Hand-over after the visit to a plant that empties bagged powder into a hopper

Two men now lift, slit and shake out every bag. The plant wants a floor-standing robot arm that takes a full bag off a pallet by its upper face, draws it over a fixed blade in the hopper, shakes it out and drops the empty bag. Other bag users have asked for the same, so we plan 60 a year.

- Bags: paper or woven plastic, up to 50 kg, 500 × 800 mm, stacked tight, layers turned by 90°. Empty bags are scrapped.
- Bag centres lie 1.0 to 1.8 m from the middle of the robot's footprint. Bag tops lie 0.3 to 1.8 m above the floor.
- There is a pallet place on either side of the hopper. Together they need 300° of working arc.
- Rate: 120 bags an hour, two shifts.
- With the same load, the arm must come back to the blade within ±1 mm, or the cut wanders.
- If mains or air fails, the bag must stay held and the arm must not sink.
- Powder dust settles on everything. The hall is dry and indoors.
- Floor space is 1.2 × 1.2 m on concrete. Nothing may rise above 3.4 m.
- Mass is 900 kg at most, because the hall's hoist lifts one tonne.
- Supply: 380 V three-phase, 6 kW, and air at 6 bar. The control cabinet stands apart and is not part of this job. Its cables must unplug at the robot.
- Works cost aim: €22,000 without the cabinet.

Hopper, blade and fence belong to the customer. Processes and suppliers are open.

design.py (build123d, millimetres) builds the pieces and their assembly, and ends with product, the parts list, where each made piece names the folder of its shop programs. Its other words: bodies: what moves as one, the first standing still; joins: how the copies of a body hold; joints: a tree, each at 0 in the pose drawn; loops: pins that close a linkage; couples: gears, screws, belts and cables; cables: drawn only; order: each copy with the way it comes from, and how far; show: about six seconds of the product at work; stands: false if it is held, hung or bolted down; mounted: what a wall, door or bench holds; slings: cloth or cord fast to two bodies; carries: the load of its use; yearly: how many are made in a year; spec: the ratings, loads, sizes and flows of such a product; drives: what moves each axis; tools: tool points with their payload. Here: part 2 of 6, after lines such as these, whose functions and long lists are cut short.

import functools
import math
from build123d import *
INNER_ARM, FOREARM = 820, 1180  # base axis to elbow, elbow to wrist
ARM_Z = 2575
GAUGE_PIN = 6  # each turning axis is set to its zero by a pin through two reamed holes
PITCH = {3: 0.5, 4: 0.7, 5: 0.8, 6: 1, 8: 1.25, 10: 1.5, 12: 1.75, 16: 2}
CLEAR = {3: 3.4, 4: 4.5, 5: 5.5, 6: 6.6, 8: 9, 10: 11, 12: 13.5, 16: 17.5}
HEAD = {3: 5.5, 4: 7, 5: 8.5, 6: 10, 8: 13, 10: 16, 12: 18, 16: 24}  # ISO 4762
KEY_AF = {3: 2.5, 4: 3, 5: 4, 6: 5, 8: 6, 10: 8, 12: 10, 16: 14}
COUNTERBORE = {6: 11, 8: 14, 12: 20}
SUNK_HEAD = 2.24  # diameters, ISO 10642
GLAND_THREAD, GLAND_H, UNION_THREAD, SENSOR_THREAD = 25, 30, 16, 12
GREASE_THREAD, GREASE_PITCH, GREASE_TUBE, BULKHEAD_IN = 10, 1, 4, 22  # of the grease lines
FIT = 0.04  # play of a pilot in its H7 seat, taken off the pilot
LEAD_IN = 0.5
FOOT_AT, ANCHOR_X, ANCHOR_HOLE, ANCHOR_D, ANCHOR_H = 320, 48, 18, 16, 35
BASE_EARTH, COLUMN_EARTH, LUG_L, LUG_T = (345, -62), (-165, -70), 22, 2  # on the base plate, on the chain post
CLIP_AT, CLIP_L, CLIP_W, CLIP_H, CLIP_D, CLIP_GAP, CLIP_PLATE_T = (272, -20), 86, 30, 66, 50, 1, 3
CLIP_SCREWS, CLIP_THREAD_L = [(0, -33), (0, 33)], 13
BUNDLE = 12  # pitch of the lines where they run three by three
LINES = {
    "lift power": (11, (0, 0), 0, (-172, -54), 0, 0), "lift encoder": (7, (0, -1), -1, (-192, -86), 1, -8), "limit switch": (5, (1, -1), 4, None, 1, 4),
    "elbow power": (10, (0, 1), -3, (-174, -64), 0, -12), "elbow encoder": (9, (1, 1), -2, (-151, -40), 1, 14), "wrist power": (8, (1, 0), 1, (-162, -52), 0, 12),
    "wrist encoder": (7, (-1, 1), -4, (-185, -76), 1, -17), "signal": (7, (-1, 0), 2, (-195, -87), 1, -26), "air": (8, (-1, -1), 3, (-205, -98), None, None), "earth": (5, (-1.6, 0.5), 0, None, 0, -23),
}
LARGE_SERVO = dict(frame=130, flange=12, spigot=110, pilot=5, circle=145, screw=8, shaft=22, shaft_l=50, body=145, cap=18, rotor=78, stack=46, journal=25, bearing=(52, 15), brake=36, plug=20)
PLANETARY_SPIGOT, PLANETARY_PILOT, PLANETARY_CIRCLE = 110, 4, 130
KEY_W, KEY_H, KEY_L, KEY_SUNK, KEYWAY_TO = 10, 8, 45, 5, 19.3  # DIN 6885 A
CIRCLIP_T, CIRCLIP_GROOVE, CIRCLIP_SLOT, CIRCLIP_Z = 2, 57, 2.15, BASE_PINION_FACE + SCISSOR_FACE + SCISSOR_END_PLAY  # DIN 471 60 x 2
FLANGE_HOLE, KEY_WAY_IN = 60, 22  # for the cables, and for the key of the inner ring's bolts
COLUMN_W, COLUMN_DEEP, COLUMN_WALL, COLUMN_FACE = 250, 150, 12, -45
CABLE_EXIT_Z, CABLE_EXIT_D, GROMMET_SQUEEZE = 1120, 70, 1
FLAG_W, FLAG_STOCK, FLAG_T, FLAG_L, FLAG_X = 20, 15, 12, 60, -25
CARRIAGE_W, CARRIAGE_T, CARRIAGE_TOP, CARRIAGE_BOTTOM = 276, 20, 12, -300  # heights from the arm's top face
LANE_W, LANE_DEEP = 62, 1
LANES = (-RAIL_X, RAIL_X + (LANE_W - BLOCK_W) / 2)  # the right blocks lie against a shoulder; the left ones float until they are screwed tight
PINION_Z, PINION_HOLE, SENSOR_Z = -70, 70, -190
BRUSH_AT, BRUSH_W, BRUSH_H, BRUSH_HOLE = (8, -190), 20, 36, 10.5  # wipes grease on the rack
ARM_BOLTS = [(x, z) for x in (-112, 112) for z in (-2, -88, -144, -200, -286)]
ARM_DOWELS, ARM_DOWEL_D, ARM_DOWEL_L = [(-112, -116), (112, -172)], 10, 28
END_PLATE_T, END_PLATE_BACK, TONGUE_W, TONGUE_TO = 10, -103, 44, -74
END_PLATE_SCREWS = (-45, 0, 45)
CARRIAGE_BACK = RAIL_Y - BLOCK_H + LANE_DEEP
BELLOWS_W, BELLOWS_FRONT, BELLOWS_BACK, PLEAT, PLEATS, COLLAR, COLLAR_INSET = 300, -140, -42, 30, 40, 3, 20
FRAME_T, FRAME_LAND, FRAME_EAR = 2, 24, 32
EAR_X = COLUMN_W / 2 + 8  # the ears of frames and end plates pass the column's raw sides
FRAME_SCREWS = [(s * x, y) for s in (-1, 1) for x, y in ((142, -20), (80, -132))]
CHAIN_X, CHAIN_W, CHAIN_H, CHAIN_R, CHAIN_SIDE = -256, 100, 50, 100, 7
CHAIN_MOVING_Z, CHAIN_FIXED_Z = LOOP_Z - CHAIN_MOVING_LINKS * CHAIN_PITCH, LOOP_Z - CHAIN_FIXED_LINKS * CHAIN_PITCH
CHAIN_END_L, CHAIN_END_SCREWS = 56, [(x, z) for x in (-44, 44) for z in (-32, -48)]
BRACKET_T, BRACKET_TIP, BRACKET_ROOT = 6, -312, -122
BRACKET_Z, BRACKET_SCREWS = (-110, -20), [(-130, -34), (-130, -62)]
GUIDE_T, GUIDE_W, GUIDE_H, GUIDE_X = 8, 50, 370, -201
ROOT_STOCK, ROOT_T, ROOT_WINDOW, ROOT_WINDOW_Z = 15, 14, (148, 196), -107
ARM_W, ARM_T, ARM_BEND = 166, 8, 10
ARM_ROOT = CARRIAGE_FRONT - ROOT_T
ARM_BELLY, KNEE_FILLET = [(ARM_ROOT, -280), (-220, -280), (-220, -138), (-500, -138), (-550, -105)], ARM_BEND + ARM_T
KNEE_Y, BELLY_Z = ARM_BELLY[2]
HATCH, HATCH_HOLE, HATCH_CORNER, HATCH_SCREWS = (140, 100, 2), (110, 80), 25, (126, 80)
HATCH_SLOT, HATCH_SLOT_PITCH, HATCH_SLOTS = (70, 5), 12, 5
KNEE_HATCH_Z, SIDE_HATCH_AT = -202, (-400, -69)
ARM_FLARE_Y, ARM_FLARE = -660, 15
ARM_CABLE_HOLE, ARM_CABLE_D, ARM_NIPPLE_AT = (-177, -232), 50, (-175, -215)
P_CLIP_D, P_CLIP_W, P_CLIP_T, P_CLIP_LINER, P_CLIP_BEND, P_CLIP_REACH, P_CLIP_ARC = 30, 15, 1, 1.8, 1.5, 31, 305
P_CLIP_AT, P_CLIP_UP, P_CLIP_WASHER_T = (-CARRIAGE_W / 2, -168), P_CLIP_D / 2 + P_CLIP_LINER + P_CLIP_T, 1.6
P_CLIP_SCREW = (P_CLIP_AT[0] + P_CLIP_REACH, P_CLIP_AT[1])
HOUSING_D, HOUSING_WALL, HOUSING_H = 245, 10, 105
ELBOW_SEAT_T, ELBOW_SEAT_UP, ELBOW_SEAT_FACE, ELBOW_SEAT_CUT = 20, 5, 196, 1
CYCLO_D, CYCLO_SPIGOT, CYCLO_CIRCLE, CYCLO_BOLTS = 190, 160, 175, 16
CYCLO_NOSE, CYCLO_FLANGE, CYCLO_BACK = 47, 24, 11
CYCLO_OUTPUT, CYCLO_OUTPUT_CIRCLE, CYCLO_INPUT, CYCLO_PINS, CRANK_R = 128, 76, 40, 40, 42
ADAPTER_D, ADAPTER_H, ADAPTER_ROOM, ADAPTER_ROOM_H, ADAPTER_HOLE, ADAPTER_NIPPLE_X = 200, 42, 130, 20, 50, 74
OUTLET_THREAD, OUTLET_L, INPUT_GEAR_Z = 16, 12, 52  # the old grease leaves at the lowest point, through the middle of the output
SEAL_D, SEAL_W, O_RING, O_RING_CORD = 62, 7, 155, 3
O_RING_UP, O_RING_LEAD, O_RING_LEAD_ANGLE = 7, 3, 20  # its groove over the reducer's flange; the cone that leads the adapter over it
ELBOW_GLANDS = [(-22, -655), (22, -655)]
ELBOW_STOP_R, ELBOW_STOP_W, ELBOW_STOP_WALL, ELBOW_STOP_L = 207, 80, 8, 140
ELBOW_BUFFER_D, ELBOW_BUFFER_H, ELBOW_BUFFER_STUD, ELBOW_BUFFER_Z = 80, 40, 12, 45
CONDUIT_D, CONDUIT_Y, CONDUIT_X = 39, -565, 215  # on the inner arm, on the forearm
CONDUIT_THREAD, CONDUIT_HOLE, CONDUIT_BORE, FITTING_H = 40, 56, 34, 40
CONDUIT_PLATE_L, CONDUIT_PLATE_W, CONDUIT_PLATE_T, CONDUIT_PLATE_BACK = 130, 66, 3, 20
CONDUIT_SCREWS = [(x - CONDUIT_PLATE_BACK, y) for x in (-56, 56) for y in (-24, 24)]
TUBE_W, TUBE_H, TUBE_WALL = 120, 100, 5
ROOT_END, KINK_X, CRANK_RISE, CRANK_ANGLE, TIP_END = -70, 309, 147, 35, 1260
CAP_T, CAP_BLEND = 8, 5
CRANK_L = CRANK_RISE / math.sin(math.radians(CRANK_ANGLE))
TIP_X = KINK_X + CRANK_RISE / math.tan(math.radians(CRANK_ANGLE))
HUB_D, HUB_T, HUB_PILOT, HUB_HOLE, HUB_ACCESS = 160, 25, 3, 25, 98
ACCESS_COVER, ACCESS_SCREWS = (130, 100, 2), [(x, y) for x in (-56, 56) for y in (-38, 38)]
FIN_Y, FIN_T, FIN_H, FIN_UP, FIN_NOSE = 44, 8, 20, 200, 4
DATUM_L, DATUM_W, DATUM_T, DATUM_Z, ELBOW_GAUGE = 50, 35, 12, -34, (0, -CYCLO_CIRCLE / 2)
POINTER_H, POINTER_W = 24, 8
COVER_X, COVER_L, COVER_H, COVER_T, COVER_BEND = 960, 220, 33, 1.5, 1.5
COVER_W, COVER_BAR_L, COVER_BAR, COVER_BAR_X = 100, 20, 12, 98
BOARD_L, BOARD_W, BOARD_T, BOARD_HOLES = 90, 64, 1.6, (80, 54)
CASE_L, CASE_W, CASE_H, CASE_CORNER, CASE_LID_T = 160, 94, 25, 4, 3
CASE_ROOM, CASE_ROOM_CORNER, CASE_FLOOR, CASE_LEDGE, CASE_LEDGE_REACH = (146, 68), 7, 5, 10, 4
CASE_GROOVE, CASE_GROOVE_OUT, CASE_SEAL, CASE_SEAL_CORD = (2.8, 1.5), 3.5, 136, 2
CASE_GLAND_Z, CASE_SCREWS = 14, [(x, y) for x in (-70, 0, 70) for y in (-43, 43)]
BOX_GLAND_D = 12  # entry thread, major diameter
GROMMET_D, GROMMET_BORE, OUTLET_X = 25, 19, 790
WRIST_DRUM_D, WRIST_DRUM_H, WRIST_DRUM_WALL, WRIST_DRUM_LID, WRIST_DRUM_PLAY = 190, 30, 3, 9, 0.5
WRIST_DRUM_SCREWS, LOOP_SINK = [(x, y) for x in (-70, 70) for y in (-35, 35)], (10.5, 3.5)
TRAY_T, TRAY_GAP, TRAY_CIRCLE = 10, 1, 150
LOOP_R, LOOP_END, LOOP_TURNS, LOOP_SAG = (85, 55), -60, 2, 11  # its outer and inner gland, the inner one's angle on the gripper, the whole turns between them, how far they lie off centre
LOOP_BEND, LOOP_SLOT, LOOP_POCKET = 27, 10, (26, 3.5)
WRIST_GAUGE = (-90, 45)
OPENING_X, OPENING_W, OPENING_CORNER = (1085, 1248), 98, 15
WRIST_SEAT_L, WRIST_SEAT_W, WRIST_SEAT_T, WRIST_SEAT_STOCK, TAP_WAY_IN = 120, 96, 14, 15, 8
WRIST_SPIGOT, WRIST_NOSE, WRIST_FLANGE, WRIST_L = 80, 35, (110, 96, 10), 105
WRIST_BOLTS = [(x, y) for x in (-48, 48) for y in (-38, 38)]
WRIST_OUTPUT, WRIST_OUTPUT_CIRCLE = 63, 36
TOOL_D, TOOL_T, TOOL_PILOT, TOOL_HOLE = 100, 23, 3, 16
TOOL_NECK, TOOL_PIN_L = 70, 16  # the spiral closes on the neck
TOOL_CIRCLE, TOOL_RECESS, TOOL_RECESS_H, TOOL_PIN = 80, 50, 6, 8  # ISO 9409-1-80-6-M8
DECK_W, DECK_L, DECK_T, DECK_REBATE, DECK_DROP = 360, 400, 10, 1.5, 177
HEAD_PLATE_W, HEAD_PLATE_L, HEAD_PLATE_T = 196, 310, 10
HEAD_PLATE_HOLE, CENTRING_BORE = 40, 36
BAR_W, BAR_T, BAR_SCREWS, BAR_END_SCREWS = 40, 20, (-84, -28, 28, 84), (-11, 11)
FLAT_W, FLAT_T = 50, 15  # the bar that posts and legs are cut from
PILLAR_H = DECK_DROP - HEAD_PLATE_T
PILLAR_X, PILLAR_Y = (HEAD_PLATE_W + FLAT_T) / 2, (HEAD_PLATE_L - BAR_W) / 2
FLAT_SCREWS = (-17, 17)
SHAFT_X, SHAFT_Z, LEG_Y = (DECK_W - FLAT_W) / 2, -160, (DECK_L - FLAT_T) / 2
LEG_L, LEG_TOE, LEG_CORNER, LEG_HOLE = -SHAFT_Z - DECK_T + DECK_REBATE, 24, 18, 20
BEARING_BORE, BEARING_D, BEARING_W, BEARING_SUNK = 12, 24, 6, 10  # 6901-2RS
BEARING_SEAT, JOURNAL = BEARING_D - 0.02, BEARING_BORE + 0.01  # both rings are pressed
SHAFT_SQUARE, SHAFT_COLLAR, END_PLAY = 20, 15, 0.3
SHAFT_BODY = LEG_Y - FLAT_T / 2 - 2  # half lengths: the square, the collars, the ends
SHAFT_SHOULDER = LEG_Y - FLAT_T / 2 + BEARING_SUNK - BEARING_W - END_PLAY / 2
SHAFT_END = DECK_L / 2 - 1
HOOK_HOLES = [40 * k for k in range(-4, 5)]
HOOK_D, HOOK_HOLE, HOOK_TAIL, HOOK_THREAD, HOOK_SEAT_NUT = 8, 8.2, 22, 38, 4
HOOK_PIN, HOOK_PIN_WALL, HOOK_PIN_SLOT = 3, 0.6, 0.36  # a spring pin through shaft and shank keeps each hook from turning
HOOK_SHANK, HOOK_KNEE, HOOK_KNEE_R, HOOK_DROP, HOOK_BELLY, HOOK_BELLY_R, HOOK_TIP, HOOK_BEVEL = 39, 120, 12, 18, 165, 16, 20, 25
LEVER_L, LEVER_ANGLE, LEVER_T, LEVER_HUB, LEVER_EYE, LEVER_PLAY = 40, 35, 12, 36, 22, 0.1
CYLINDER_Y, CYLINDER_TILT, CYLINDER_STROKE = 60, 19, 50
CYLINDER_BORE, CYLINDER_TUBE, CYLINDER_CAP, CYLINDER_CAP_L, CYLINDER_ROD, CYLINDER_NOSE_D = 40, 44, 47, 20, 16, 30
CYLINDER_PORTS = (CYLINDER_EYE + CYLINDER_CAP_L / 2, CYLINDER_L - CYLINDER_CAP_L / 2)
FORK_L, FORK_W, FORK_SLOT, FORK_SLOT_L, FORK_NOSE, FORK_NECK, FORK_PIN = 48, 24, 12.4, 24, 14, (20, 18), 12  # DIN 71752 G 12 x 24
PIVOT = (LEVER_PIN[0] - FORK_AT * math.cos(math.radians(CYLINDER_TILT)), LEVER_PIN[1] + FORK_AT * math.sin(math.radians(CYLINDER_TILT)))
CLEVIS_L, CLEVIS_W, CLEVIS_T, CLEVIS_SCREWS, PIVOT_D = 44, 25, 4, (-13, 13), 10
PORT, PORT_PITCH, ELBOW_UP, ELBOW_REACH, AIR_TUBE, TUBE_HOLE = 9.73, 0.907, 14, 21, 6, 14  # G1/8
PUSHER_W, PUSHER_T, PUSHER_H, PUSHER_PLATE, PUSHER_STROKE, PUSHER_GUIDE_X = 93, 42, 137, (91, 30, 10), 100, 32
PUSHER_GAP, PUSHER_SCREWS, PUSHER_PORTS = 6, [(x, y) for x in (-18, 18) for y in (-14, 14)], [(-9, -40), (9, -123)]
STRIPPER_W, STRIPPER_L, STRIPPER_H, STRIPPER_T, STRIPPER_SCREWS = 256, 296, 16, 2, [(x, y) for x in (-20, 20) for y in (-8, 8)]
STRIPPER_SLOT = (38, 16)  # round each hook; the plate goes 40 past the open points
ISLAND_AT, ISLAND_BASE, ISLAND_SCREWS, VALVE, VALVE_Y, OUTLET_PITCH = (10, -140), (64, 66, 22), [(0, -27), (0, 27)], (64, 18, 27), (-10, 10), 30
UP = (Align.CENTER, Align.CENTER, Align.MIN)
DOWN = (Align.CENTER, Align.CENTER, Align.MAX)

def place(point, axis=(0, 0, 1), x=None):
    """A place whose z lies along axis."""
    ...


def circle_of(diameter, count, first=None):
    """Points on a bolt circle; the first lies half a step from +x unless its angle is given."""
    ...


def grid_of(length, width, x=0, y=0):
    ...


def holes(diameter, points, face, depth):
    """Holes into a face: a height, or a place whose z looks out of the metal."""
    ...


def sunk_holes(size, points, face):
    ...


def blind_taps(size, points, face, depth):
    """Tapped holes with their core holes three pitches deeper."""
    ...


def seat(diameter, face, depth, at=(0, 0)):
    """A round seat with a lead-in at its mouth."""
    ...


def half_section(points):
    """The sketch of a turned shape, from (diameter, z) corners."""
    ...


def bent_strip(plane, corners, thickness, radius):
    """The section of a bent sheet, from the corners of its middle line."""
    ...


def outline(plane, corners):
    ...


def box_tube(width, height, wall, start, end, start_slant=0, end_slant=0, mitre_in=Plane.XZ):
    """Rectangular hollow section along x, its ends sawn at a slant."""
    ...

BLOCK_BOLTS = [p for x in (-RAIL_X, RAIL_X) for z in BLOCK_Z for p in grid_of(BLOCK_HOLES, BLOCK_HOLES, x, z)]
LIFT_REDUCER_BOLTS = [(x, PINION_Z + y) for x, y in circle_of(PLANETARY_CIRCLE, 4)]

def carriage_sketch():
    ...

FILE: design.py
def make_carriage_plate():
    back = place((0, 0, 0), (0, 0, -1), (-1, 0, 0))
    with BuildPart() as plate:
        extrude(carriage_sketch(), CARRIAGE_T)
        with Locations(*[(x, 0, 0) for x in LANES]):
            Box(LANE_W, -3 * CARRIAGE_BOTTOM, LANE_DEEP, align=UP, mode=Mode.SUBTRACT)
        holes(PINION_HOLE, [(0, PINION_Z)], CARRIAGE_T, CARRIAGE_T)
        seat(PLANETARY_SPIGOT, CARRIAGE_T, PLANETARY_PILOT + 1, (0, PINION_Z))
        holes(CLEAR[8], BLOCK_BOLTS + LIFT_REDUCER_BOLTS, CARRIAGE_T, CARRIAGE_T)
        holes(COUNTERBORE[8], BLOCK_BOLTS, CARRIAGE_T, 8.5)
        holes(COUNTERBORE[8], LIFT_REDUCER_BOLTS, back, 8.5)
        holes(10, ARM_BOLTS, CARRIAGE_T, CARRIAGE_T)
        holes(ARM_DOWEL_D, ARM_DOWELS, CARRIAGE_T, CARRIAGE_T)
        holes(SENSOR_THREAD, [(FLAG_X, SENSOR_Z)], CARRIAGE_T, CARRIAGE_T)
        holes(BRUSH_HOLE, [BRUSH_AT], CARRIAGE_T, CARRIAGE_T)
        for y, way in ((CARRIAGE_TOP, 1), (CARRIAGE_BOTTOM, -1)):
            blind_taps(6, [(x, 0) for x in END_PLATE_SCREWS], place((0, y, CARRIAGE_T / 2), (0, way, 0)), 14)
    return plate.part


def make_carriage_end_plate():
    """Carries a bellows; its tongue meets the buffer."""
    ear = BELLOWS_BACK + FRAME_EAR
    right = [(BELLOWS_W / 2, BELLOWS_FRONT), (BELLOWS_W / 2, ear), (EAR_X, ear), (EAR_X, END_PLATE_BACK), (TONGUE_W / 2, END_PLATE_BACK), (TONGUE_W / 2, TONGUE_TO)]
    with BuildPart() as plate:
        extrude(outline(Plane.XY, right + [(-x, y) for x, y in reversed(right)]), END_PLATE_T, dir=(0, 0, 1))
        fillet(plate.edges().filter_by(Axis.Z), 4)
        sunk_holes(6, [(x, CARRIAGE_BACK - CARRIAGE_T / 2) for x in END_PLATE_SCREWS], END_PLATE_T)
        holes(5, FRAME_SCREWS, END_PLATE_T, END_PLATE_T)
    return plate.part


def make_chain_bracket():
    low, high = BRACKET_Z
    with BuildPart() as bracket:
        extrude(outline(Plane.XY, [(BRACKET_TIP, low), (BRACKET_ROOT, low), (BRACKET_ROOT, high), (BRACKET_TIP, high)]), BRACKET_T, dir=(0, 0, 1))
        fillet(bracket.edges().filter_by(Axis.Z), 4)
        holes(CLEAR[5], [(CHAIN_X + x, CHAIN_MOVING_Z - ARM_Z + z) for x, z in CHAIN_END_SCREWS], BRACKET_T, BRACKET_T)
        holes(CLEAR[6], BRACKET_SCREWS, BRACKET_T, BRACKET_T)
    return bracket.part


def make_chain_guide():
    """Keeps the rising chain off the bellows."""
    with BuildPart() as guide:
        Box(GUIDE_W, GUIDE_H, GUIDE_T, align=Align.MIN)
        fillet(guide.edges().filter_by(Axis.Z).group_by(Axis.Y)[-1], 15)
    return guide.part


# ================================================================ inner arm (x, y as in the robot, z from the arm's top face)
def make_arm_flange():
    with BuildPart() as flange:
        with BuildSketch():
            add(carriage_sketch())
            with Locations((0, ROOT_WINDOW_Z)):
                RectangleRounded(*ROOT_WINDOW, 8, mode=Mode.SUBTRACT)
        extrude(amount=ROOT_T)
        holes(CLEAR[10], ARM_BOLTS, ROOT_T, ROOT_T)
        holes(ARM_DOWEL_D, ARM_DOWELS, ROOT_T, ROOT_T)
        holes(6, [*BRACKET_SCREWS, P_CLIP_SCREW], ROOT_T, ROOT_T)
    return flange.part


def flare_line(x):
    """Plan of a face of the right side plate that lies x from the middle: root, bend and far end. Its inner edge ends on the elbow housing."""
    lean, inner = math.radians(ARM_FLARE), ARM_W / 2 - ARM_T
    bend = lambda at: Vector(at, ARM_FLARE_Y + (at - ARM_W / 2) * math.tan(lean / 2))
    way, from_axis = Vector(math.sin(lean), -math.cos(lean)), bend(inner) + Vector(0, INNER_ARM)
    run = -from_axis.dot(way) - math.sqrt(from_axis.dot(way) ** 2 - from_axis.length**2 + (HOUSING_D / 2) ** 2)
    end = bend(inner) + way * run + Vector(math.cos(lean), math.sin(lean)) * (x - inner)
    return [(x, ARM_ROOT), (bend(x).X, bend(x).Y), (end.X, end.Y)]


HATCH_PLACES = [place((0, KNEE_Y, KNEE_HATCH_Z), (0, -1, 0)), place((ARM_W / 2, *SIDE_HATCH_AT), (1, 0, 0))]


def hand_hole(face):
    with BuildSketch(Plane(face)) as hole:
        RectangleRounded(*HATCH_HOLE, HATCH_CORNER)
    extrude(hole.sketch, -ARM_T, mode=Mode.SUBTRACT)
    holes(5, grid_of(*HATCH_SCREWS), face, ARM_T)


def arm_side(hand):
    with BuildPart() as side:
        extrude(bent_strip(Plane.XY, [(hand * x, y) for x, y in flare_line((ARM_W - ARM_T) / 2)], ARM_T, ARM_BEND), -ARM_BELLY[0][1], dir=(0, 0, -1))
        with BuildSketch(Plane.YZ) as profile:
            add(outline(Plane.XY, [(ARM_ROOT, 0), *ARM_BELLY, (-INNER_ARM, -HOUSING_H), (-INNER_ARM, 0)]))
            fillet([profile.vertices().sort_by_distance((*corner, 0))[0] for corner in ARM_BELLY[1:4]], KNEE_FILLET)
        extrude(amount=HOUSING_D, both=True, mode=Mode.INTERSECT)
        if hand < 0:
            holes(ARM_CABLE_D, [(0, 0)], place((-ARM_W / 2, *ARM_CABLE_HOLE), (-1, 0, 0)), ARM_T)
        else:
            holes(GREASE_THREAD, [(0, 0)], place((ARM_W / 2, *ARM_NIPPLE_AT), (1, 0, 0)), ARM_T)
            hand_hole(HATCH_PLACES[1])
    return side.part


def make_arm_left_side():
    return arm_side(-1)


def make_arm_right_side():
    return arm_side(1)


def arm_plan(plane):
    """The room between the side plates, up to the elbow housing."""
    right = flare_line(ARM_W / 2 - ARM_T)
    with BuildSketch(plane) as plan:
        add(outline(Plane.XY, right + [(-x, y) for x, y in reversed(right)]))
        fillet([v for v in plan.vertices() if abs(v.Y - right[1][1]) < 0.01], ARM_BEND + ARM_T)
        with Locations((0, -INNER_ARM)):
            Circle(HOUSING_D / 2, mode=Mode.SUBTRACT)
    return plan.sketch


def make_arm_top():
    with BuildPart() as top:
        extrude(arm_plan(Plane.XY), ARM_T, dir=(0, 0, 1))
        holes(CONDUIT_HOLE, [(0, CONDUIT_Y)], ARM_T, ARM_T)
        holes(5, [(y, CONDUIT_Y - x) for x, y in CONDUIT_SCREWS], ARM_T, ARM_T)
        holes(GLAND_THREAD, ELBOW_GLANDS, ARM_T, ARM_T)
    return top.part


def inside_line(*underside):
    """Middle line, in y and z, of a plate that lies on these corners of the arm's underside."""
    corners = [Vector(*p) for p in underside]
    normals = [Vector((b - a).Y, -(b - a).X).normalized() for a, b in zip(corners, corners[1:])]
    mitres = [(a + b) / (1 + a.dot(b)) for a, b in zip(normals, normals[1:])]
    line = [corner + inward * (ARM_T / 2) for corner, inward in zip(corners, (normals[0], *mitres, normals[-1]))]
    return [(p.X, p.Y) for p in line]


def knee_line():
    return inside_line(*ARM_BELLY[:3])


def make_arm_knee():
    with BuildPart() as knee:
        extrude(bent_strip(Plane.YZ, knee_line(), ARM_T, ARM_BEND), ARM_W / 2 - ARM_T, both=True)
        hand_hole(HATCH_PLACES[0])
    return knee.part


def belly_line():
    """The floor begins on the knee's upper edge."""
    return inside_line((KNEE_Y + ARM_T, BELLY_Z), *ARM_BELLY[3:], (-INNER_ARM, -HOUSING_H))


def make_arm_bottom():
    with BuildPart() as bottom:
        extrude(bent_strip(Plane.YZ, belly_line(), ARM_T, ARM_BEND), HOUSING_D / 2, both=True)
        extrude(arm_plan(Plane.XY), -2 * ARM_BELLY[0][1], dir=(0, 0, -1), mode=Mode.INTERSECT)
    return bottom.part


def make_arm_hatch():
    with BuildPart() as hatch:
        with BuildSketch():
            RectangleRounded(*HATCH[:2], 6)
            with GridLocations(0, HATCH_SLOT_PITCH, 1, HATCH_SLOTS):
                SlotOverall(*HATCH_SLOT, mode=Mode.SUBTRACT)
        extrude(amount=HATCH[2])
        holes(CLEAR[5], grid_of(*HATCH_SCREWS), HATCH[2], HATCH[2])
    return hatch.part


def make_elbow_housing():
    with BuildPart() as housing:
        Cylinder(HOUSING_D / 2, HOUSING_H, align=UP)
        holes(HOUSING_D - 2 * HOUSING_WALL, [(0, 0)], HOUSING_H, HOUSING_H)
    return housing.part


def make_elbow_seat():
    with BuildPart() as disc:
        Cylinder(HOUSING_D / 2 - HOUSING_WALL, ELBOW_SEAT_T, align=UP)
        holes(ELBOW_SEAT_FACE, [(0, 0)], ELBOW_SEAT_T, ELBOW_SEAT_CUT)
        seat(CYCLO_SPIGOT, ELBOW_SEAT_T - ELBOW_SEAT_CUT, ELBOW_SEAT_T)
        holes(8, circle_of(CYCLO_CIRCLE, CYCLO_BOLTS), ELBOW_SEAT_T, ELBOW_SEAT_T)
        holes(GAUGE_PIN, [ELBOW_GAUGE], ELBOW_SEAT_T, ELBOW_SEAT_T)
    return disc.part


ELBOW_BUFFER_PLACES = [place((x * ELBOW_STOP_W / 2, y * ELBOW_STOP_W / 2, ELBOW_BUFFER_Z), (x, y, 0)) for x, y in ((-1, 0), (0, -1))]


def make_elbow_stop():
    with BuildPart() as stop:
        with BuildSketch():
            RectangleRounded(ELBOW_STOP_W, ELBOW_STOP_W, 2 * ELBOW_STOP_WALL)
            RectangleRounded(ELBOW_STOP_W - 2 * ELBOW_STOP_WALL, ELBOW_STOP_W - 2 * ELBOW_STOP_WALL, ELBOW_STOP_WALL, mode=Mode.SUBTRACT)
        extrude(amount=ELBOW_STOP_L)
        for face in ELBOW_BUFFER_PLACES:
            holes(ELBOW_BUFFER_STUD, [(0, 0)], face, ELBOW_STOP_WALL)
    return stop.part


def make_zero_pointer():
    with BuildPart() as pointer:
        Box(POINTER_W, POINTER_W, POINTER_H, align=(Align.CENTER, Align.MAX, Align.MIN))
    return pointer.part


def adapter_steps():
    """Diameter and depth of the bores from the reducer's side, and from the motor's side."""
    recess = LARGE_SERVO["pilot"] + 1
    return [(CYCLO_SPIGOT, CYCLO_BACK + 4), (ADAPTER_ROOM, ADAPTER_ROOM_H)], [(LARGE_SERVO["spigot"], recess), (SEAL_D, recess + SEAL_W + 1)]


ADAPTER_MOUTH = CYCLO_SPIGOT + 2 * O_RING_LEAD * math.tan(math.radians(O_RING_LEAD_ANGLE))


def make_motor_adapter():
    below, above = adapter_steps()
    underside = place((0, 0, 0), (0, 0, -1))
    with BuildPart() as adapter:
        Cylinder(ADAPTER_D / 2, ADAPTER_H, align=UP)
        chamfer(adapter.edges().filter_by(GeomType.CIRCLE), 1)
        holes(ADAPTER_HOLE, [(0, 0)], ADAPTER_H, ADAPTER_H)
        holes(below[0][0], [(0, 0)], underside, below[0][1])
        Cone(ADAPTER_MOUTH / 2, CYCLO_SPIGOT / 2, O_RING_LEAD, align=UP, mode=Mode.SUBTRACT)
        holes(below[1][0], [(0, 0)], underside, below[1][1])
        seat(above[0][0], ADAPTER_H, above[0][1])
        seat(above[1][0], ADAPTER_H - above[0][1], above[1][1] - above[0][1])
        holes(CLEAR[8], circle_of(CYCLO_CIRCLE, CYCLO_BOLTS), ADAPTER_H, ADAPTER_H)
        holes(COUNTERBORE[8], circle_of(CYCLO_CIRCLE, CYCLO_BOLTS), ADAPTER_H, 8.5)
        blind_taps(8, circle_of(LARGE_SERVO["circle"], 4), ADAPTER_H, 16)
        holes(6 - PITCH[6], [(ADAPTER_NIPPLE_X, 0)], ADAPTER_H, ADAPTER_H)
        holes(6, [(ADAPTER_NIPPLE_X, 0)], ADAPTER_H, 10)
    return adapter.part


def make_conduit_plate():
    with BuildPart() as plate:
        with BuildSketch():
            with Locations((-CONDUIT_PLATE_BACK, 0)):
                RectangleRounded(CONDUIT_PLATE_L, CONDUIT_PLATE_W, 5)
        extrude(amount=CONDUIT_PLATE_T)
        holes(CONDUIT_THREAD + 0.5, [(0, 0)], CONDUIT_PLATE_T, CONDUIT_PLATE_T)
        holes(CLEAR[5], CONDUIT_SCREWS, CONDUIT_PLATE_T, CONDUIT_PLATE_T)
    return plate.part


# ================================================================ forearm (each tube about its own middle line)
def make_forearm_root():
    top, floor = TUBE_H / 2, TUBE_WALL - TUBE_H / 2
    with BuildPart() as tube:
        add(box_tube(TUBE_W, TUBE_H, TUBE_WALL, ROOT_END, KINK_X, 0, -CRANK_ANGLE / 2))
        holes(HUB_ACCESS, [(0, 0)], top, TUBE_H)
        holes(CONDUIT_HOLE, [(CONDUIT_X, 0)], top, TUBE_WALL)
        holes(5, [(CONDUIT_X + x, y) for x, y in CONDUIT_SCREWS], top, TUBE_WALL)
        holes(5, ACCESS_SCREWS, floor, TUBE_WALL)
    return tube.part


def make_forearm_crank():
    return box_tube(TUBE_W, TUBE_H, TUBE_WALL, 0, CRANK_L, CRANK_ANGLE / 2, CRANK_ANGLE / 2)


def make_forearm_tip():
    top, floor = TUBE_H / 2, TUBE_WALL - TUBE_H / 2
    with BuildPart() as tube:
        add(box_tube(TUBE_W, TUBE_H, TUBE_WALL, TIP_X, TIP_END, -CRANK_ANGLE / 2, 0))
        with BuildSketch(Plane.XY.offset(top)):
            with Locations((sum(OPENING_X) / 2, 0)):
                RectangleRounded(OPENING_X[1] - OPENING_X[0], OPENING_W, OPENING_CORNER)
        extrude(amount=-TUBE_WALL, mode=Mode.SUBTRACT)
        holes(GROMMET_D, [(OUTLET_X, 0)], top, TUBE_WALL)
        holes(4, [(COVER_X + x, y) for x, y in CASE_SCREWS], top, TUBE_WALL)
        holes(GLAND_THREAD, [(FOREARM - LOOP_R[0], 0)], floor, TUBE_WALL)
        holes(GAUGE_PIN, [WRIST_GAUGE], Pos(FOREARM, 0, floor), TUBE_WALL)
        holes(5, WRIST_DRUM_SCREWS, Pos(FOREARM, 0, floor), TUBE_WALL)
        holes(TAP_WAY_IN, [(FOREARM + x, y) for x, y in WRIST_BOLTS], floor, TUBE_WALL)
        holes(WRIST_SPIGOT + 2, [(FOREARM, 0)], floor, TUBE_WALL)
    return tube.part

def make_forearm_cap():
    with BuildPart() as cap:
        with BuildSketch():
            RectangleRounded(TUBE_W, TUBE_H, 2 * TUBE_WALL)
        extrude(amount=CAP_T)
        fillet(cap.edges().group_by(Axis.Z)[-1], CAP_BLEND)
    return cap.part


def make_forearm_hub():
    with BuildPart() as hub:
        Cylinder(HUB_D / 2, HUB_T, align=UP)
        seat(CYCLO_OUTPUT, HUB_T, HUB_PILOT)
        holes(HUB_HOLE, [(0, 0)], HUB_T, HUB_T)
        holes(CLEAR[12], circle_of(CYCLO_OUTPUT_CIRCLE, 6), HUB_T, HUB_T)
    return hub.part


def make_forearm_fin():
    """Ties the hub to the crank."""
    start, slope = math.sqrt((HUB_D / 2) ** 2 - (FIN_Y - FIN_T / 2) ** 2), math.radians(CRANK_ANGLE)
    kink = KINK_X - TUBE_H / 2 * math.tan(slope / 2)
    up = lambda run, high: (kink + run * math.cos(slope) - high * math.sin(slope), run * math.sin(slope) + high * math.cos(slope))
    with BuildPart() as fin:
        extrude(outline(Plane.XY, [(start, 0), (kink, 0), up(FIN_UP, 0), up(FIN_UP, FIN_NOSE), up(0.7 * FIN_UP, FIN_H), (kink - FIN_H * math.tan(slope / 2), FIN_H), (start, FIN_H)]), FIN_T, dir=(0, 0, 1))
    return fin.part


DATUM_HOLE_AT = (ELBOW_GAUGE[0], ELBOW_GAUGE[1] + TUBE_W / 2)


def make_datum_block():
    """When it stands under the pointer, the gauge pin goes up through it, past the hub and into the elbow's seat."""
    with BuildPart() as block:
        Box(DATUM_L, DATUM_W, DATUM_T, align=(Align.CENTER, Align.MAX, Align.MIN))
        holes(GAUGE_PIN, [DATUM_HOLE_AT], DATUM_T, DATUM_T)
    return block.part


def make_access_cover():
    with BuildPart() as cover:
        with BuildSketch():
            RectangleRounded(*ACCESS_COVER[:2], 6)
        extrude(amount=ACCESS_COVER[2])
        holes(CLEAR[5], ACCESS_SCREWS, ACCESS_COVER[2], ACCESS_COVER[2])
    return cover.part


def make_cover_bar():
    """Its tapped end lies on y = 0."""
    with BuildPart() as bar:
        Box(COVER_BAR, COVER_BAR_L, COVER_BAR, align=(Align.CENTER, Align.MAX, Align.MIN))
        blind_taps(5, [(0, 0)], place((0, 0, COVER_BAR / 2), (0, 1, 0)), 11)
    return bar.part


def make_forearm_cover():
    y, z = (COVER_W + COVER_T) / 2, COVER_H - COVER_T / 2
    with BuildPart() as cover:
        extrude(bent_strip(Plane.YZ, [(-y, 0), (-y, z), (y, z), (y, 0)], COVER_T, COVER_BEND), COVER_L / 2, both=True)
        holes(CLEAR[5], [(-COVER_BAR_X, 0), (COVER_BAR_X, 0)], place((0, COVER_W, COVER_BAR / 2), (0, 1, 0)), 2 * COVER_W)
    return cover.part


CASE_PORTS = [place((side * CASE_L / 2, 0, CASE_GLAND_Z), (side, 0, 0)) for side in (-1, 1)]
CASE_WELLS = [(CASE_ROOM[0], BOARD_HOLES[1] - 2 * CASE_LEDGE_REACH), (BOARD_HOLES[0] - 2 * CASE_LEDGE_REACH, CASE_ROOM[1])]  # between the ledges


def round_case_room(out):
    """Length, width and corner of a line that runs so far outside the box's room."""
    return CASE_ROOM[0] + 2 * out, CASE_ROOM[1] + 2 * out, CASE_ROOM_CORNER + out


def make_terminal_box():
    with BuildPart() as box:
        with BuildSketch():
            RectangleRounded(CASE_L, CASE_W, CASE_CORNER)
        extrude(amount=CASE_H)
        with BuildSketch(Plane.XY.offset(CASE_LEDGE)):
            RectangleRounded(*round_case_room(0))
        extrude(amount=CASE_H, mode=Mode.SUBTRACT)
        with BuildSketch(Plane.XY.offset(CASE_FLOOR)):
            for well in CASE_WELLS:
                RectangleRounded(*well, CASE_ROOM_CORNER)
        extrude(amount=CASE_H, mode=Mode.SUBTRACT)
        with BuildSketch(Plane.XY.offset(CASE_H)):
            RectangleRounded(*round_case_room(CASE_GROOVE_OUT + CASE_GROOVE[0] / 2))
            RectangleRounded(*round_case_room(CASE_GROOVE_OUT - CASE_GROOVE[0] / 2), mode=Mode.SUBTRACT)
        extrude(amount=-CASE_GROOVE[1], mode=Mode.SUBTRACT)
        holes(CLEAR[4], CASE_SCREWS, CASE_H, CASE_H)
        blind_taps(3, grid_of(*BOARD_HOLES), CASE_LEDGE, 6)
        for face in CASE_PORTS:
            holes(BOX_GLAND_D, [(0, 0)], face, (CASE_L - CASE_ROOM[0]) / 2)
    return box.part


def make_terminal_lid():
    with BuildPart() as lid:
        with BuildSketch():
            RectangleRounded(CASE_L, CASE_W + 3, CASE_CORNER)
        extrude(amount=CASE_LID_T)
        holes(CLEAR[4], CASE_SCREWS, CASE_LID_T, CASE_LID_T)
    return lid.part


def make_terminal_board():
    """Joins the arm's signal cable to the gripper's: fuse, diodes across the valve coils, lamps."""
    with BuildPart() as board:
        with BuildSketch():
            RectangleRounded(BOARD_L, BOARD_W, 3)
        extrude(amount=BOARD_T)
        holes(3.2, grid_of(*BOARD_HOLES), BOARD_T, BOARD_T)
    return board.part


def make_wrist_seat():
    with BuildPart() as plate:
        with BuildSketch():
            RectangleRounded(WRIST_SEAT_L, WRIST_SEAT_W, 5)
        extrude(amount=WRIST_SEAT_T)
        seat(WRIST_SPIGOT, WRIST_SEAT_T, WRIST_SEAT_T)
        holes(6, WRIST_BOLTS, WRIST_SEAT_T, WRIST_SEAT_T)
    return plate.part


def loop_slot(radius, gland, way):
    """Start, middle and end of the slot in which the lines bend from the spiral into a gland that stands at that angle; the spiral lies anticlockwise (1) or clockwise (-1) of it."""
    return [circle_of(2 * radius, 1, gland + way * math.degrees(run / radius))[0] for run in (-LOOP_SLOT / 2, LOOP_BEND / 2, LOOP_BEND - LOOP_SLOT / 2)]


WRIST_DRUM_BORE, WRIST_DRUM_ROOM = WRIST_DRUM_D - 2 * WRIST_DRUM_WALL, WRIST_DRUM_H - WRIST_DRUM_LID
TRAY_D, TRAY_BORE, TRAY_SCREWS = WRIST_DRUM_BORE - 2 * TRAY_GAP, TOOL_D + WRIST_DRUM_PLAY, circle_of(TRAY_CIRCLE, 3, 0)
WRIST_DRUM_SLOT, TRAY_SLOT = loop_slot(LOOP_R[0], 180, -1), loop_slot(TRAY_BORE / 2, LOOP_END, 1)


def make_wrist_drum():
    """A cup, open side down, centred on the reducer's nose."""
    hole, ceiling = WRIST_SPIGOT + WRIST_DRUM_PLAY, place((0, 0, WRIST_DRUM_ROOM), (0, 0, -1))
    with BuildPart() as drum:
        revolve(half_section([(WRIST_DRUM_BORE, 0), (WRIST_DRUM_D, 0), (WRIST_DRUM_D, WRIST_DRUM_H), (hole, WRIST_DRUM_H), (hole, WRIST_DRUM_ROOM), (WRIST_DRUM_BORE, WRIST_DRUM_ROOM)]), Axis.Z)
        chamfer(drum.edges().group_by(Axis.Z)[-1].sort_by(SortBy.LENGTH)[-1], 1)
        holes(CLEAR[5], WRIST_DRUM_SCREWS, ceiling, WRIST_DRUM_LID)
        holes(LOOP_SINK[0], WRIST_DRUM_SCREWS, ceiling, LOOP_SINK[1])
        holes(LOOP_POCKET[0], [(-LOOP_R[0], 0)], WRIST_DRUM_H, LOOP_POCKET[1])
        with BuildSketch(Plane.XY.offset(WRIST_DRUM_ROOM)):
            SlotArc(Edge.make_three_point_arc(*WRIST_DRUM_SLOT), LOOP_SLOT)
        extrude(amount=WRIST_DRUM_LID, dir=(0, 0, 1), mode=Mode.SUBTRACT)
    return drum.part


def make_wrist_tray():
    """The drum's floor, level with the tool flange's rim; it turns inside the drum's skirt."""
    with BuildPart() as tray:
        with BuildSketch():
            Circle(TRAY_D / 2)
            Circle(TRAY_BORE / 2, mode=Mode.SUBTRACT)
            SlotArc(Edge.make_three_point_arc(*TRAY_SLOT), 2 * LOOP_SLOT, mode=Mode.SUBTRACT)
        extrude(amount=TRAY_T)
        holes(CLEAR[5], TRAY_SCREWS, TRAY_T, TRAY_T)
        holes(LOOP_SINK[0], TRAY_SCREWS, TRAY_T, LOOP_SINK[1])
    return tray.part


TOOL_BOLTS, TOOL_PIN_AT = circle_of(TOOL_CIRCLE, 6), (TOOL_CIRCLE / 2, 0)


def make_tool_flange():
    face = place((0, 0, 0), (0, 0, -1))
    with BuildPart() as flange:
        Cylinder(TOOL_D / 2, TRAY_T, align=UP)
        chamfer(flange.edges().filter_by(GeomType.CIRCLE), 1)
        Cylinder(TOOL_NECK / 2, TOOL_T, align=UP)
        chamfer(flange.edges().group_by(Axis.Z)[-1], 1)
        holes(TOOL_HOLE, [(0, 0)], TOOL_T, TOOL_T)
        seat(WRIST_OUTPUT, TOOL_T, TOOL_PILOT)
        seat(TOOL_RECESS, face, TOOL_RECESS_H)
        holes(CLEAR[6], circle_of(WRIST_OUTPUT_CIRCLE, 6), TOOL_T, TOOL_T)
        holes(COUNTERBORE[6], circle_of(WRIST_OUTPUT_CIRCLE, 6), face, TOOL_RECESS_H + 6.5)
        holes(8, TOOL_BOLTS, TRAY_T, TRAY_T)
        holes(TOOL_PIN, [TOOL_PIN_AT], TRAY_T, TRAY_T)
    return flange.part


# ================================================================ gripper
def make_centring_ring():
    with BuildPart() as ring:
        Cylinder((TOOL_RECESS - FIT) / 2, 2 * TOOL_RECESS_H - 1, align=UP)
        chamfer(ring.edges().filter_by(GeomType.CIRCLE), LEAD_IN)
        holes(CENTRING_BORE, [(0, 0)], 2 * TOOL_RECESS_H, 2 * TOOL_RECESS_H)
    return ring.part


HEAD_PLATE_BOLTS = [(x, y) for x in BAR_SCREWS for y in (-PILLAR_Y, PILLAR_Y)]
HEAD_GLAND_AT = circle_of(2 * LOOP_R[1], 1, LOOP_END)[0]


def make_head_plate():
    with BuildPart() as plate:
        with BuildSketch():
            RectangleRounded(HEAD_PLATE_W, HEAD_PLATE_L, 3)
        extrude(amount=HEAD_PLATE_T)
        holes(HEAD_PLATE_HOLE, [(0, 0)], HEAD_PLATE_T, HEAD_PLATE_T)
        seat(TOOL_RECESS, HEAD_PLATE_T, TOOL_RECESS_H - LEAD_IN)
        holes(GLAND_THREAD, [HEAD_GLAND_AT], HEAD_PLATE_T, HEAD_PLATE_T)
        holes(5, TRAY_SCREWS, HEAD_PLATE_T, HEAD_PLATE_T)
        holes(GAUGE_PIN, [WRIST_GAUGE], HEAD_PLATE_T, HEAD_PLATE_T)
        holes(CLEAR[8], TOOL_BOLTS, HEAD_PLATE_T, HEAD_PLATE_T)
        holes(TOOL_PIN, [TOOL_PIN_AT], HEAD_PLATE_T, HEAD_PLATE_T)
        sunk_holes(6, HEAD_PLATE_BOLTS, HEAD_PLATE_T)
    return plate.part


def make_cross_bar():
    with BuildPart() as bar:
        Box(HEAD_PLATE_W, BAR_W, BAR_T, align=UP)
        holes(6, [(x, 0) for x in BAR_SCREWS], BAR_T, BAR_T)
        for side in (-1, 1):
            blind_taps(6, [(y, 0) for y in BAR_END_SCREWS], place((side * HEAD_PLATE_W / 2, 0, BAR_T / 2), (side, 0, 0)), 14)
    return bar.part


def make_pillar():
    """x runs up from the deck, z outward."""
    bolts = [(PILLAR_H - BAR_T / 2, y) for y in BAR_END_SCREWS]
    with BuildPart() as pillar:
        Box(PILLAR_H, FLAT_W, FLAT_T, align=(Align.MIN, Align.CENTER, Align.MIN))
        holes(CLEAR[6], bolts, FLAT_T, FLAT_T)
        holes(COUNTERBORE[6], bolts, FLAT_T, 6.5)
        blind_taps(6, [(y, 0) for y in FLAT_SCREWS], place((0, 0, FLAT_T / 2), (-1, 0, 0)), 14)
    return pillar.part


def both_hands(points):
    """The gripper's two halves are alike, turned by half a turn."""
    return points + [(-x, -y) for x, y in points]


def tube_way(port):
    """Where the air tube from that port of the right-hand cylinder passes the deck."""
    tilt = math.radians(CYLINDER_TILT)
    x, z = PIVOT[0] + port * math.cos(tilt), PIVOT[1] - port * math.sin(tilt)
    return (round(x - (z + DECK_T / 2) * math.tan(tilt)), -CYLINDER_Y - CYLINDER_CAP / 2 + 1 - ELBOW_UP)


LEG_BOLTS = [(side * SHAFT_X + x, y) for side in (-1, 1) for y in (-LEG_Y, LEG_Y) for x in FLAT_SCREWS]
PILLAR_BOLTS = [(x, side * PILLAR_Y + y) for side in (-1, 1) for x in (-PILLAR_X, PILLAR_X) for y in FLAT_SCREWS]
CLEVIS_BOLTS = both_hands([(PIVOT[0] + x, -CYLINDER_Y) for x in CLEVIS_SCREWS])
ISLAND_BOLTS = [(ISLAND_AT[0] + x, ISLAND_AT[1] + y) for x, y in ISLAND_SCREWS]
PUSHER_WAYS = [(-PUSHER_W / 2 - ELBOW_UP, y) for y, z in PUSHER_PORTS]


def make_gripper_deck():
    with BuildPart() as deck:
        with BuildSketch():
            RectangleRounded(DECK_W, DECK_L, 2)
        extrude(amount=DECK_T)
        with Locations((0, -LEG_Y, 0), (0, LEG_Y, 0)):  # rebates that set the legs in line
            Box(DECK_W, FLAT_T, DECK_REBATE, align=UP, mode=Mode.SUBTRACT)
        holes(CLEAR[6], LEG_BOLTS + PILLAR_BOLTS + PUSHER_SCREWS, DECK_T, DECK_T)
        holes(6, CLEVIS_BOLTS, DECK_T, DECK_T)
        holes(4, ISLAND_BOLTS, DECK_T, DECK_T)
        holes(TUBE_HOLE, both_hands([tube_way(port) for port in CYLINDER_PORTS]), DECK_T, DECK_T)
        holes(COUNTERBORE[6], PUSHER_WAYS, DECK_T, DECK_T)
    return deck.part


def make_gripper_leg():
    """x runs up from the hook shaft, z toward the middle of the deck."""
    with BuildPart() as leg:
        with Locations((-LEG_TOE, 0, 0)):
            Box(LEG_L + LEG_TOE, FLAT_W, FLAT_T, align=(Align.MIN, Align.CENTER, Align.MIN))
        fillet(leg.edges().filter_by(Axis.Z).group_by(Axis.X)[0], LEG_CORNER)
        holes(LEG_HOLE, [(0, 0)], FLAT_T, FLAT_T)
        seat(BEARING_SEAT, FLAT_T, BEARING_SUNK)
        blind_taps(6, [(y, 0) for y in FLAT_SCREWS], place((LEG_L, 0, FLAT_T / 2), (1, 0, 0)), 14)
    return leg.part


HOOK_PIN_AT = place((0, SHAFT_SQUARE / 2, 0), (0, 1, 0))


def make_hook_shaft():
    with BuildPart() as shaft:
        Box(SHAFT_SQUARE, SHAFT_SQUARE, 2 * SHAFT_BODY)
        Cylinder(SHAFT_COLLAR / 2, 2 * SHAFT_SHOULDER)
        Cylinder(JOURNAL / 2, 2 * SHAFT_END)
        ends = shaft.edges().group_by(Axis.Z)
        chamfer(ends[0] + ends[-1], LEAD_IN)
        holes(HOOK_HOLE, [(0, z) for z in HOOK_HOLES], place((SHAFT_SQUARE / 2, 0, 0), (1, 0, 0)), SHAFT_SQUARE)
        holes(HOOK_PIN, [(0, z) for z in HOOK_HOLES[::2]], HOOK_PIN_AT, SHAFT_SQUARE)
    return shaft.part


def hook_path():
    """The middle line of a hook: x points inward from its shaft, y up, as it lies in the bag."""
    with BuildLine() as path:
        shank = Line((-HOOK_TAIL, 0), (HOOK_SHANK - HOOK_TAIL, 0))
        knee = JernArc(shank @ 1, shank % 1, HOOK_KNEE_R, -HOOK_KNEE)
        drop = PolarLine(knee @ 1, HOOK_DROP, direction=knee % 1)
        belly = JernArc(drop @ 1, drop % 1, HOOK_BELLY_R, HOOK_BELLY)
        tip = PolarLine(belly @ 1, HOOK_TIP, direction=belly % 1)
    return path.wire(), tip @ 1, tip % 1


HOOK_EDGE_Z = 0.3 - HOOK_D / 2


def make_hook():
    path, tip, way = hook_path()
    bevel = math.radians(HOOK_BEVEL)
    with BuildPart() as hook:
        with BuildSketch(Plane.YZ.offset(-HOOK_TAIL)):
            Circle(HOOK_D / 2)
        sweep(path=path)
        with Locations(place(tip + Vector(0, 0, HOOK_EDGE_Z), tuple(way * math.sin(bevel) + Vector(0, 0, math.cos(bevel))), tuple(way.cross(Vector(0, 0, 1))))):
            Box(2 * HOOK_D, 2 * HOOK_TIP, HOOK_D, align=UP, mode=Mode.SUBTRACT)  # ground to a point like a needle
        holes(HOOK_PIN, [(0, 0)], HOOK_PIN_AT, SHAFT_SQUARE)
    return hook.part


def make_hook_lever():
    with BuildPart() as lever:
        with BuildSketch():
            RectangleRounded(LEVER_HUB, LEVER_HUB, 5)
            with Locations(Rot(0, 0, LEVER_ANGLE) * Pos(LEVER_L / 2, 0)):
                SlotCenterToCenter(LEVER_L, LEVER_EYE)
            Rectangle(SHAFT_SQUARE + LEVER_PLAY, SHAFT_SQUARE + LEVER_PLAY, mode=Mode.SUBTRACT)
        extrude(amount=LEVER_T)
        holes(FORK_PIN, circle_of(2 * LEVER_L, 1, LEVER_ANGLE), LEVER_T, LEVER_T)
        holes(6, [(0, 0)], place((0, -LEVER_HUB / 2, LEVER_T / 2), (0, -1, 0)), LEVER_HUB / 2)
    return lever.part


def stripper_line():
    y, z = (STRIPPER_L - STRIPPER_T) / 2, STRIPPER_T / 2
    return [(-y, STRIPPER_H), (-y, z), (y, z), (y, STRIPPER_H)]


def make_stripper_plate():
    """A comb: it reaches out between the hooks."""
    depth, width = STRIPPER_SLOT
    with BuildPart() as plate:
        extrude(bent_strip(Plane.YZ, stripper_line(), STRIPPER_T, STRIPPER_T), STRIPPER_W / 2, both=True)
        with BuildSketch():
            with Locations(*[(side * STRIPPER_W / 2, y) for side in (-1, 1) for y in HOOK_HOLES[2:-1:2]]):
                SlotOverall(2 * depth, width)
        extrude(amount=STRIPPER_T, mode=Mode.SUBTRACT)
        holes(CLEAR[5], STRIPPER_SCREWS, STRIPPER_T, STRIPPER_T)
    return plate.part


# ================================================================ bought: standard parts
@functools.cache
def make_cap_screw(size, length):
    """ISO 4762."""
    with BuildPart() as screw:
        tip = min(0.12 * size, 0.6)
        revolve(half_section([(0, -length), (size - 2 * tip, -length), (size, tip - length), (size, 0), (HEAD[size], 0), (HEAD[size], 0.9 * size), (HEAD[size] - 0.2 * size, size), (0, size)]), Axis.Z)
        with BuildSketch(Plane.XY.offset(size)):
            RegularPolygon(KEY_AF[size] / 2, 6, major_radius=False)
        extrude(amount=-0.55 * size, mode=Mode.SUBTRACT)
    return screw.part


@functools.cache
def make_button_screw(size, length):
    """ISO 7380."""
    with BuildPart() as screw:
        revolve(half_section([(0, -length), (size - 1.2, -length), (size, 0.6 - length), (size, 0), (1.9 * size, 0), (1.9 * size, 0.08 * size), (1.55 * size, 0.33 * size), (0.8 * size, 0.55 * size), (0, 0.55 * size)]), Axis.Z)
        with BuildSketch(Plane.XY.offset(0.55 * size)):
            RegularPolygon(0.3 * size, 6, major_radius=False)
        extrude(amount=-0.35 * size, mode=Mode.SUBTRACT)
    return screw.part


@functools.cache
def make_sunk_screw(size, length):
    """ISO 10642."""
    with BuildPart() as screw:
        revolve(half_section([(0, -length), (size - 1.2, -length), (size, 0.6 - length), (size, -0.62 * size), (SUNK_HEAD * size, 0), (0, 0)]), Axis.Z)
        with BuildSketch():
            RegularPolygon(size / 3, 6, major_radius=False)
        extrude(amount=-0.4 * size, mode=Mode.SUBTRACT)
    return screw.part


def make_nut(size, flats, height):
    with BuildPart() as nut:
        with BuildSketch():
            RegularPolygon(flats / 2, 6, major_radius=False)
        extrude(amount=height)
        revolve(half_section([(size, 0), (flats, 0), (1.2 * flats, 0.08 * flats), (1.2 * flats, height - 0.08 * flats), (flats, height), (size, height)]), Axis.Z, mode=Mode.INTERSECT)
    return nut.part


def make_lock_nut():
    """ISO 7040, M8."""
    with BuildPart() as nut:
        add(make_nut(8, 13, 6.8))
        revolve(half_section([(8, 6.8), (12.2, 6.8), (12.2, 8.3), (10.4, 9.2), (8, 9.2)]), Axis.Z)
    return nut.part


def turned(*corners):
    with BuildPart() as part:
        revolve(half_section(corners), Axis.Z)
    return part.part


def make_ring(bore, outside, height):
    return turned((bore, 0), (outside, 0), (outside, height), (bore, height))


def make_dowel(diameter, length):
    """ISO 2338."""
    c = diameter / 10
    return turned((0, 0), (diameter - 2 * c, 0), (diameter, c), (diameter, length - c), (diameter - 2 * c, length), (0, length))


def make_spring_pin():
    """ISO 8752, as it sits in its hole."""
    with BuildPart() as pin:
        Cylinder(HOOK_PIN / 2, SHAFT_SQUARE, align=DOWN)
        chamfer(pin.edges().filter_by(GeomType.CIRCLE), HOOK_PIN_WALL, HOOK_PIN_WALL / 2)
        holes(HOOK_PIN - 2 * HOOK_PIN_WALL, [(0, 0)], 0, SHAFT_SQUARE)
        Box(HOOK_PIN_SLOT, HOOK_PIN, SHAFT_SQUARE, align=(Align.CENTER, Align.MAX, Align.MAX), mode=Mode.SUBTRACT)
    return pin.part


def make_floor_anchor():
    """Only the part of the stud that stands above the floor is drawn and weighed"""
    with BuildPart() as anchor:
        Cylinder(ANCHOR_D / 2, ANCHOR_H, align=UP)
        chamfer(anchor.edges().group_by(Axis.Z)[-1], 1)
    return anchor.part


def make_key():
    with BuildPart() as key:
        with BuildSketch():
            SlotOverall(KEY_L, KEY_W)
        extrude(amount=KEY_H)
    return key.part


def make_shoulder_screw():
    """ISO 7379."""
    with BuildPart() as screw:
        revolve(half_section([(0, -CLEVIS_W - 13), (7, -CLEVIS_W - 13), (8, -CLEVIS_W - 12.5), (8, -CLEVIS_W), (PIVOT_D - FIT, -CLEVIS_W), (PIVOT_D - FIT, 0), (16, 0), (16, 7), (0, 7)]), Axis.Z)
        with BuildSketch(Plane.XY.offset(7)):
            RegularPolygon(2.5, 6, major_radius=False)
        extrude(amount=-4, mode=Mode.SUBTRACT)
    return screw.part


def make_ball_bearing(bore, outside, width):
    """Inside a bought unit: both rings and the row of balls as one."""
    wall = (outside - bore) / 7
    with BuildPart() as bearing:
        add([make_ring(bore + FIT, bore + 2 * wall, width), make_ring(outside - 2 * wall, outside, width)])
        with Locations((0, 0, width / 2)):
            Torus((bore + outside) / 4, min(wall, 0.45 * width))
    return bearing.part


def make_bearing_inner_ring():
    return make_ring(BEARING_BORE, 15.8, BEARING_W)


def make_bearing_outer_ring():
    return turned((15.9, 0.3), (21, 0.3), (21, 0), (BEARING_D, 0), (BEARING_D, BEARING_W), (21, BEARING_W), (21, BEARING_W - 0.3), (15.9, BEARING_W - 0.3))


def make_shaft_seal():
    return turned((SEAL_D, 0), (SEAL_D, SEAL_W), (CYCLO_INPUT + 2, SEAL_W), (CYCLO_INPUT, 2), (CYCLO_INPUT + 4, 1), (CYCLO_INPUT + 6, SEAL_W - 2), (SEAL_D - 4, SEAL_W - 2), (SEAL_D - 4, 0))


def make_o_ring():
    with BuildPart() as ring:
        Torus((O_RING + O_RING_CORD) / 2, O_RING_CORD / 2)
    return ring.part


def make_grommet(hole, bore, wall, lip):
    return turned((bore, 2), (hole + lip, 2), (hole + lip, 0), (hole, 0), (hole, -wall), (hole + lip, -wall), (hole + lip, -wall - 2), (bore, -wall - 2))


def make_blanking_plug():
    d = KEY_WAY_IN + 0.3  # over its ribs
    return turned((0, 0), (d - 3, 0), (d - 3, -10), (d - 1, -10), (d, -8), (d, 0), (d + 5, 0), (d + 5, 1.5), (0, 1.5))


def make_earth_lug():
    """Ring terminal on its toothed washer; the wire goes in from +x."""
    with BuildPart() as lug:
        add(make_ring(6.4, 12, LUG_T))
        Box(LUG_L, 5, LUG_T, align=(Align.MIN, Align.CENTER, Align.MIN))
        holes(6.4, [(0, 0)], LUG_T, LUG_T)
        with Locations(place((LUG_L, 0, 3.2), (1, 0, 0))):
            Cylinder(3, 10, align=DOWN)
    return lug.part


def make_buffer(diameter, height, size, length):
    """Polyurethane, cast on a steel plate with a stud."""
    return turned((0, -length), (size - 1, -length), (size, 0.5 - length), (size, 0), (diameter, 0), (diameter, 0.9 * height), (0.8 * diameter, height), (0, height))


def shock_body(s):
    """Where the threaded body of a shock absorber begins and ends, under the face that is struck."""
    front = -s["cap"][1] - s["stroke"]
    return front, front - s["body"]


def make_shock_absorber(s):
    """Its rod stands out, as it does all through the lift's range."""
    (front, rear), (cap, cap_h), d = shock_body(s), s["cap"], s["thread"]
    return turned((0, rear), (d - 2, rear), (d, rear + 1), (d, front - 1), (d - 2, front), (s["rod"], front), (s["rod"], -cap_h), (cap, -cap_h), (cap, -1), (cap - 2, 0), (0, 0))


def make_circlip():
    """DIN 471, sprung into its groove."""
    inner, back, lug, gap = CIRCLIP_GROOVE / 2, 5.8, 7.4, 6.3
    with BuildPart() as ring:
        with BuildSketch():
            with Locations((0, 0.2 * back)):
                Circle(inner + 0.8 * back)
            Rectangle(gap + 10, inner + lug - 1, align=(Align.CENTER, Align.MAX))
            Circle(inner, mode=Mode.SUBTRACT)
            Rectangle(gap, 2 * inner, align=(Align.CENTER, Align.MAX), mode=Mode.SUBTRACT)
        extrude(amount=CIRCLIP_T)
        holes(2.5, [(side * (gap + 5) / 2, -inner - lug / 2) for side in (-1, 1)], CIRCLIP_T, CIRCLIP_T)
    return ring.part


def make_screw_plug():
    """DIN 908."""
    with BuildPart() as plug:
        revolve(half_section([(0, -OUTLET_L), (OUTLET_THREAD - 1.2, -OUTLET_L), (OUTLET_THREAD, 0.6 - OUTLET_L), (OUTLET_THREAD, 0), (21, 0), (21, 3), (0, 3)]), Axis.Z)
        with BuildSketch(Plane.XY.offset(3)):
            RegularPolygon(4, 6, major_radius=False)
        extrude(amount=-7.5, mode=Mode.SUBTRACT)
    return plug.part


def make_clamp_half():
    """The upper half; the lines run along x."""
    with BuildPart() as half:
        with BuildSketch(Plane.XY.offset(CLIP_GAP / 2)):
            RectangleRounded(CLIP_W, CLIP_L, 3)
        extrude(amount=(CLIP_H - CLIP_GAP) / 2)
        Cylinder(CLIP_D / 2, CLIP_W, rotation=(0, 90, 0), mode=Mode.SUBTRACT)
        holes(CLEAR[6], CLIP_SCREWS, CLIP_H, CLIP_H)
    return half.part


def make_clamp_plate():
    with BuildPart() as plate:
        with BuildSketch():
            RectangleRounded(CLIP_W, CLIP_L, 3)
        extrude(amount=CLIP_PLATE_T)
        holes(CLEAR[6], CLIP_SCREWS, CLIP_PLATE_T, CLIP_PLATE_T)
    return plate.part


def make_p_clip_band():
    """Drawn closed, its lower leg on z = 0; the lines run along y."""
    loop, bend, upper, end = P_CLIP_UP - P_CLIP_T / 2, P_CLIP_BEND + P_CLIP_T / 2, 1.5 * P_CLIP_T + FIT, P_CLIP_REACH + P_CLIP_W / 2
    fall = math.degrees(math.asin((P_CLIP_UP - upper - bend) / (loop + bend)))
    heel = (loop + bend) * math.cos(math.radians(fall))
    with BuildPart() as band:
        with BuildLine(Plane.XZ) as path:
            Line((end, P_CLIP_T / 2), (0, P_CLIP_T / 2))
            CenterArc((0, P_CLIP_UP), loop, -90, -270 - fall)
            CenterArc((heel, upper + bend), bend, 180 - fall, 90 + fall)
            Line((heel, upper), (end, upper))
        with BuildSketch(Plane(place((end, 0, P_CLIP_T / 2), NX))):
            Rectangle(P_CLIP_W, P_CLIP_T)
        sweep(path=path.line)
        fillet(band.edges().filter_by(Axis.Z).group_by(Axis.X)[-1], 0.4 * P_CLIP_W)
        holes(CLEAR[6], [(P_CLIP_REACH, 0)], P_CLIP_UP, P_CLIP_UP)
    return band.part


def make_p_clip_liner():
    with BuildPart() as liner:
        with BuildSketch(Plane.YZ):
            with Locations((0, P_CLIP_T)):
                Rectangle(P_CLIP_W + 2 * P_CLIP_T, P_CLIP_LINER, align=(Align.CENTER, Align.MIN))
        revolve(axis=Axis((0, 0, P_CLIP_UP), Y), revolution_arc=P_CLIP_ARC)
    return liner.part


def bored_for_lines(rubber, hand):
    """A slit rubber insert with a hole for each line, drawn as it is squeezed on them; its y points up (hand 1) or down (-1)."""
    with BuildPart() as insert:
        add(rubber)
        for d, (across, up), *route in LINES.values():
            with Locations((BUNDLE * across, hand * BUNDLE * up)):
                Hole(d / 2)
    return insert.part


def make_clamp_insert():
    d = CLIP_D + CLIP_GAP
    return bored_for_lines(turned((0, -CLIP_W / 2), (d, -CLIP_W / 2), (d, CLIP_W / 2), (0, CLIP_W / 2)), 1)


def make_column_grommet():
    """Its hole squeezes it on the lines, so it carries the weight of what hangs in the column."""
    return bored_for_lines(make_grommet(CABLE_EXIT_D + GROMMET_SQUEEZE, 0, COLUMN_WALL, 5), -1)
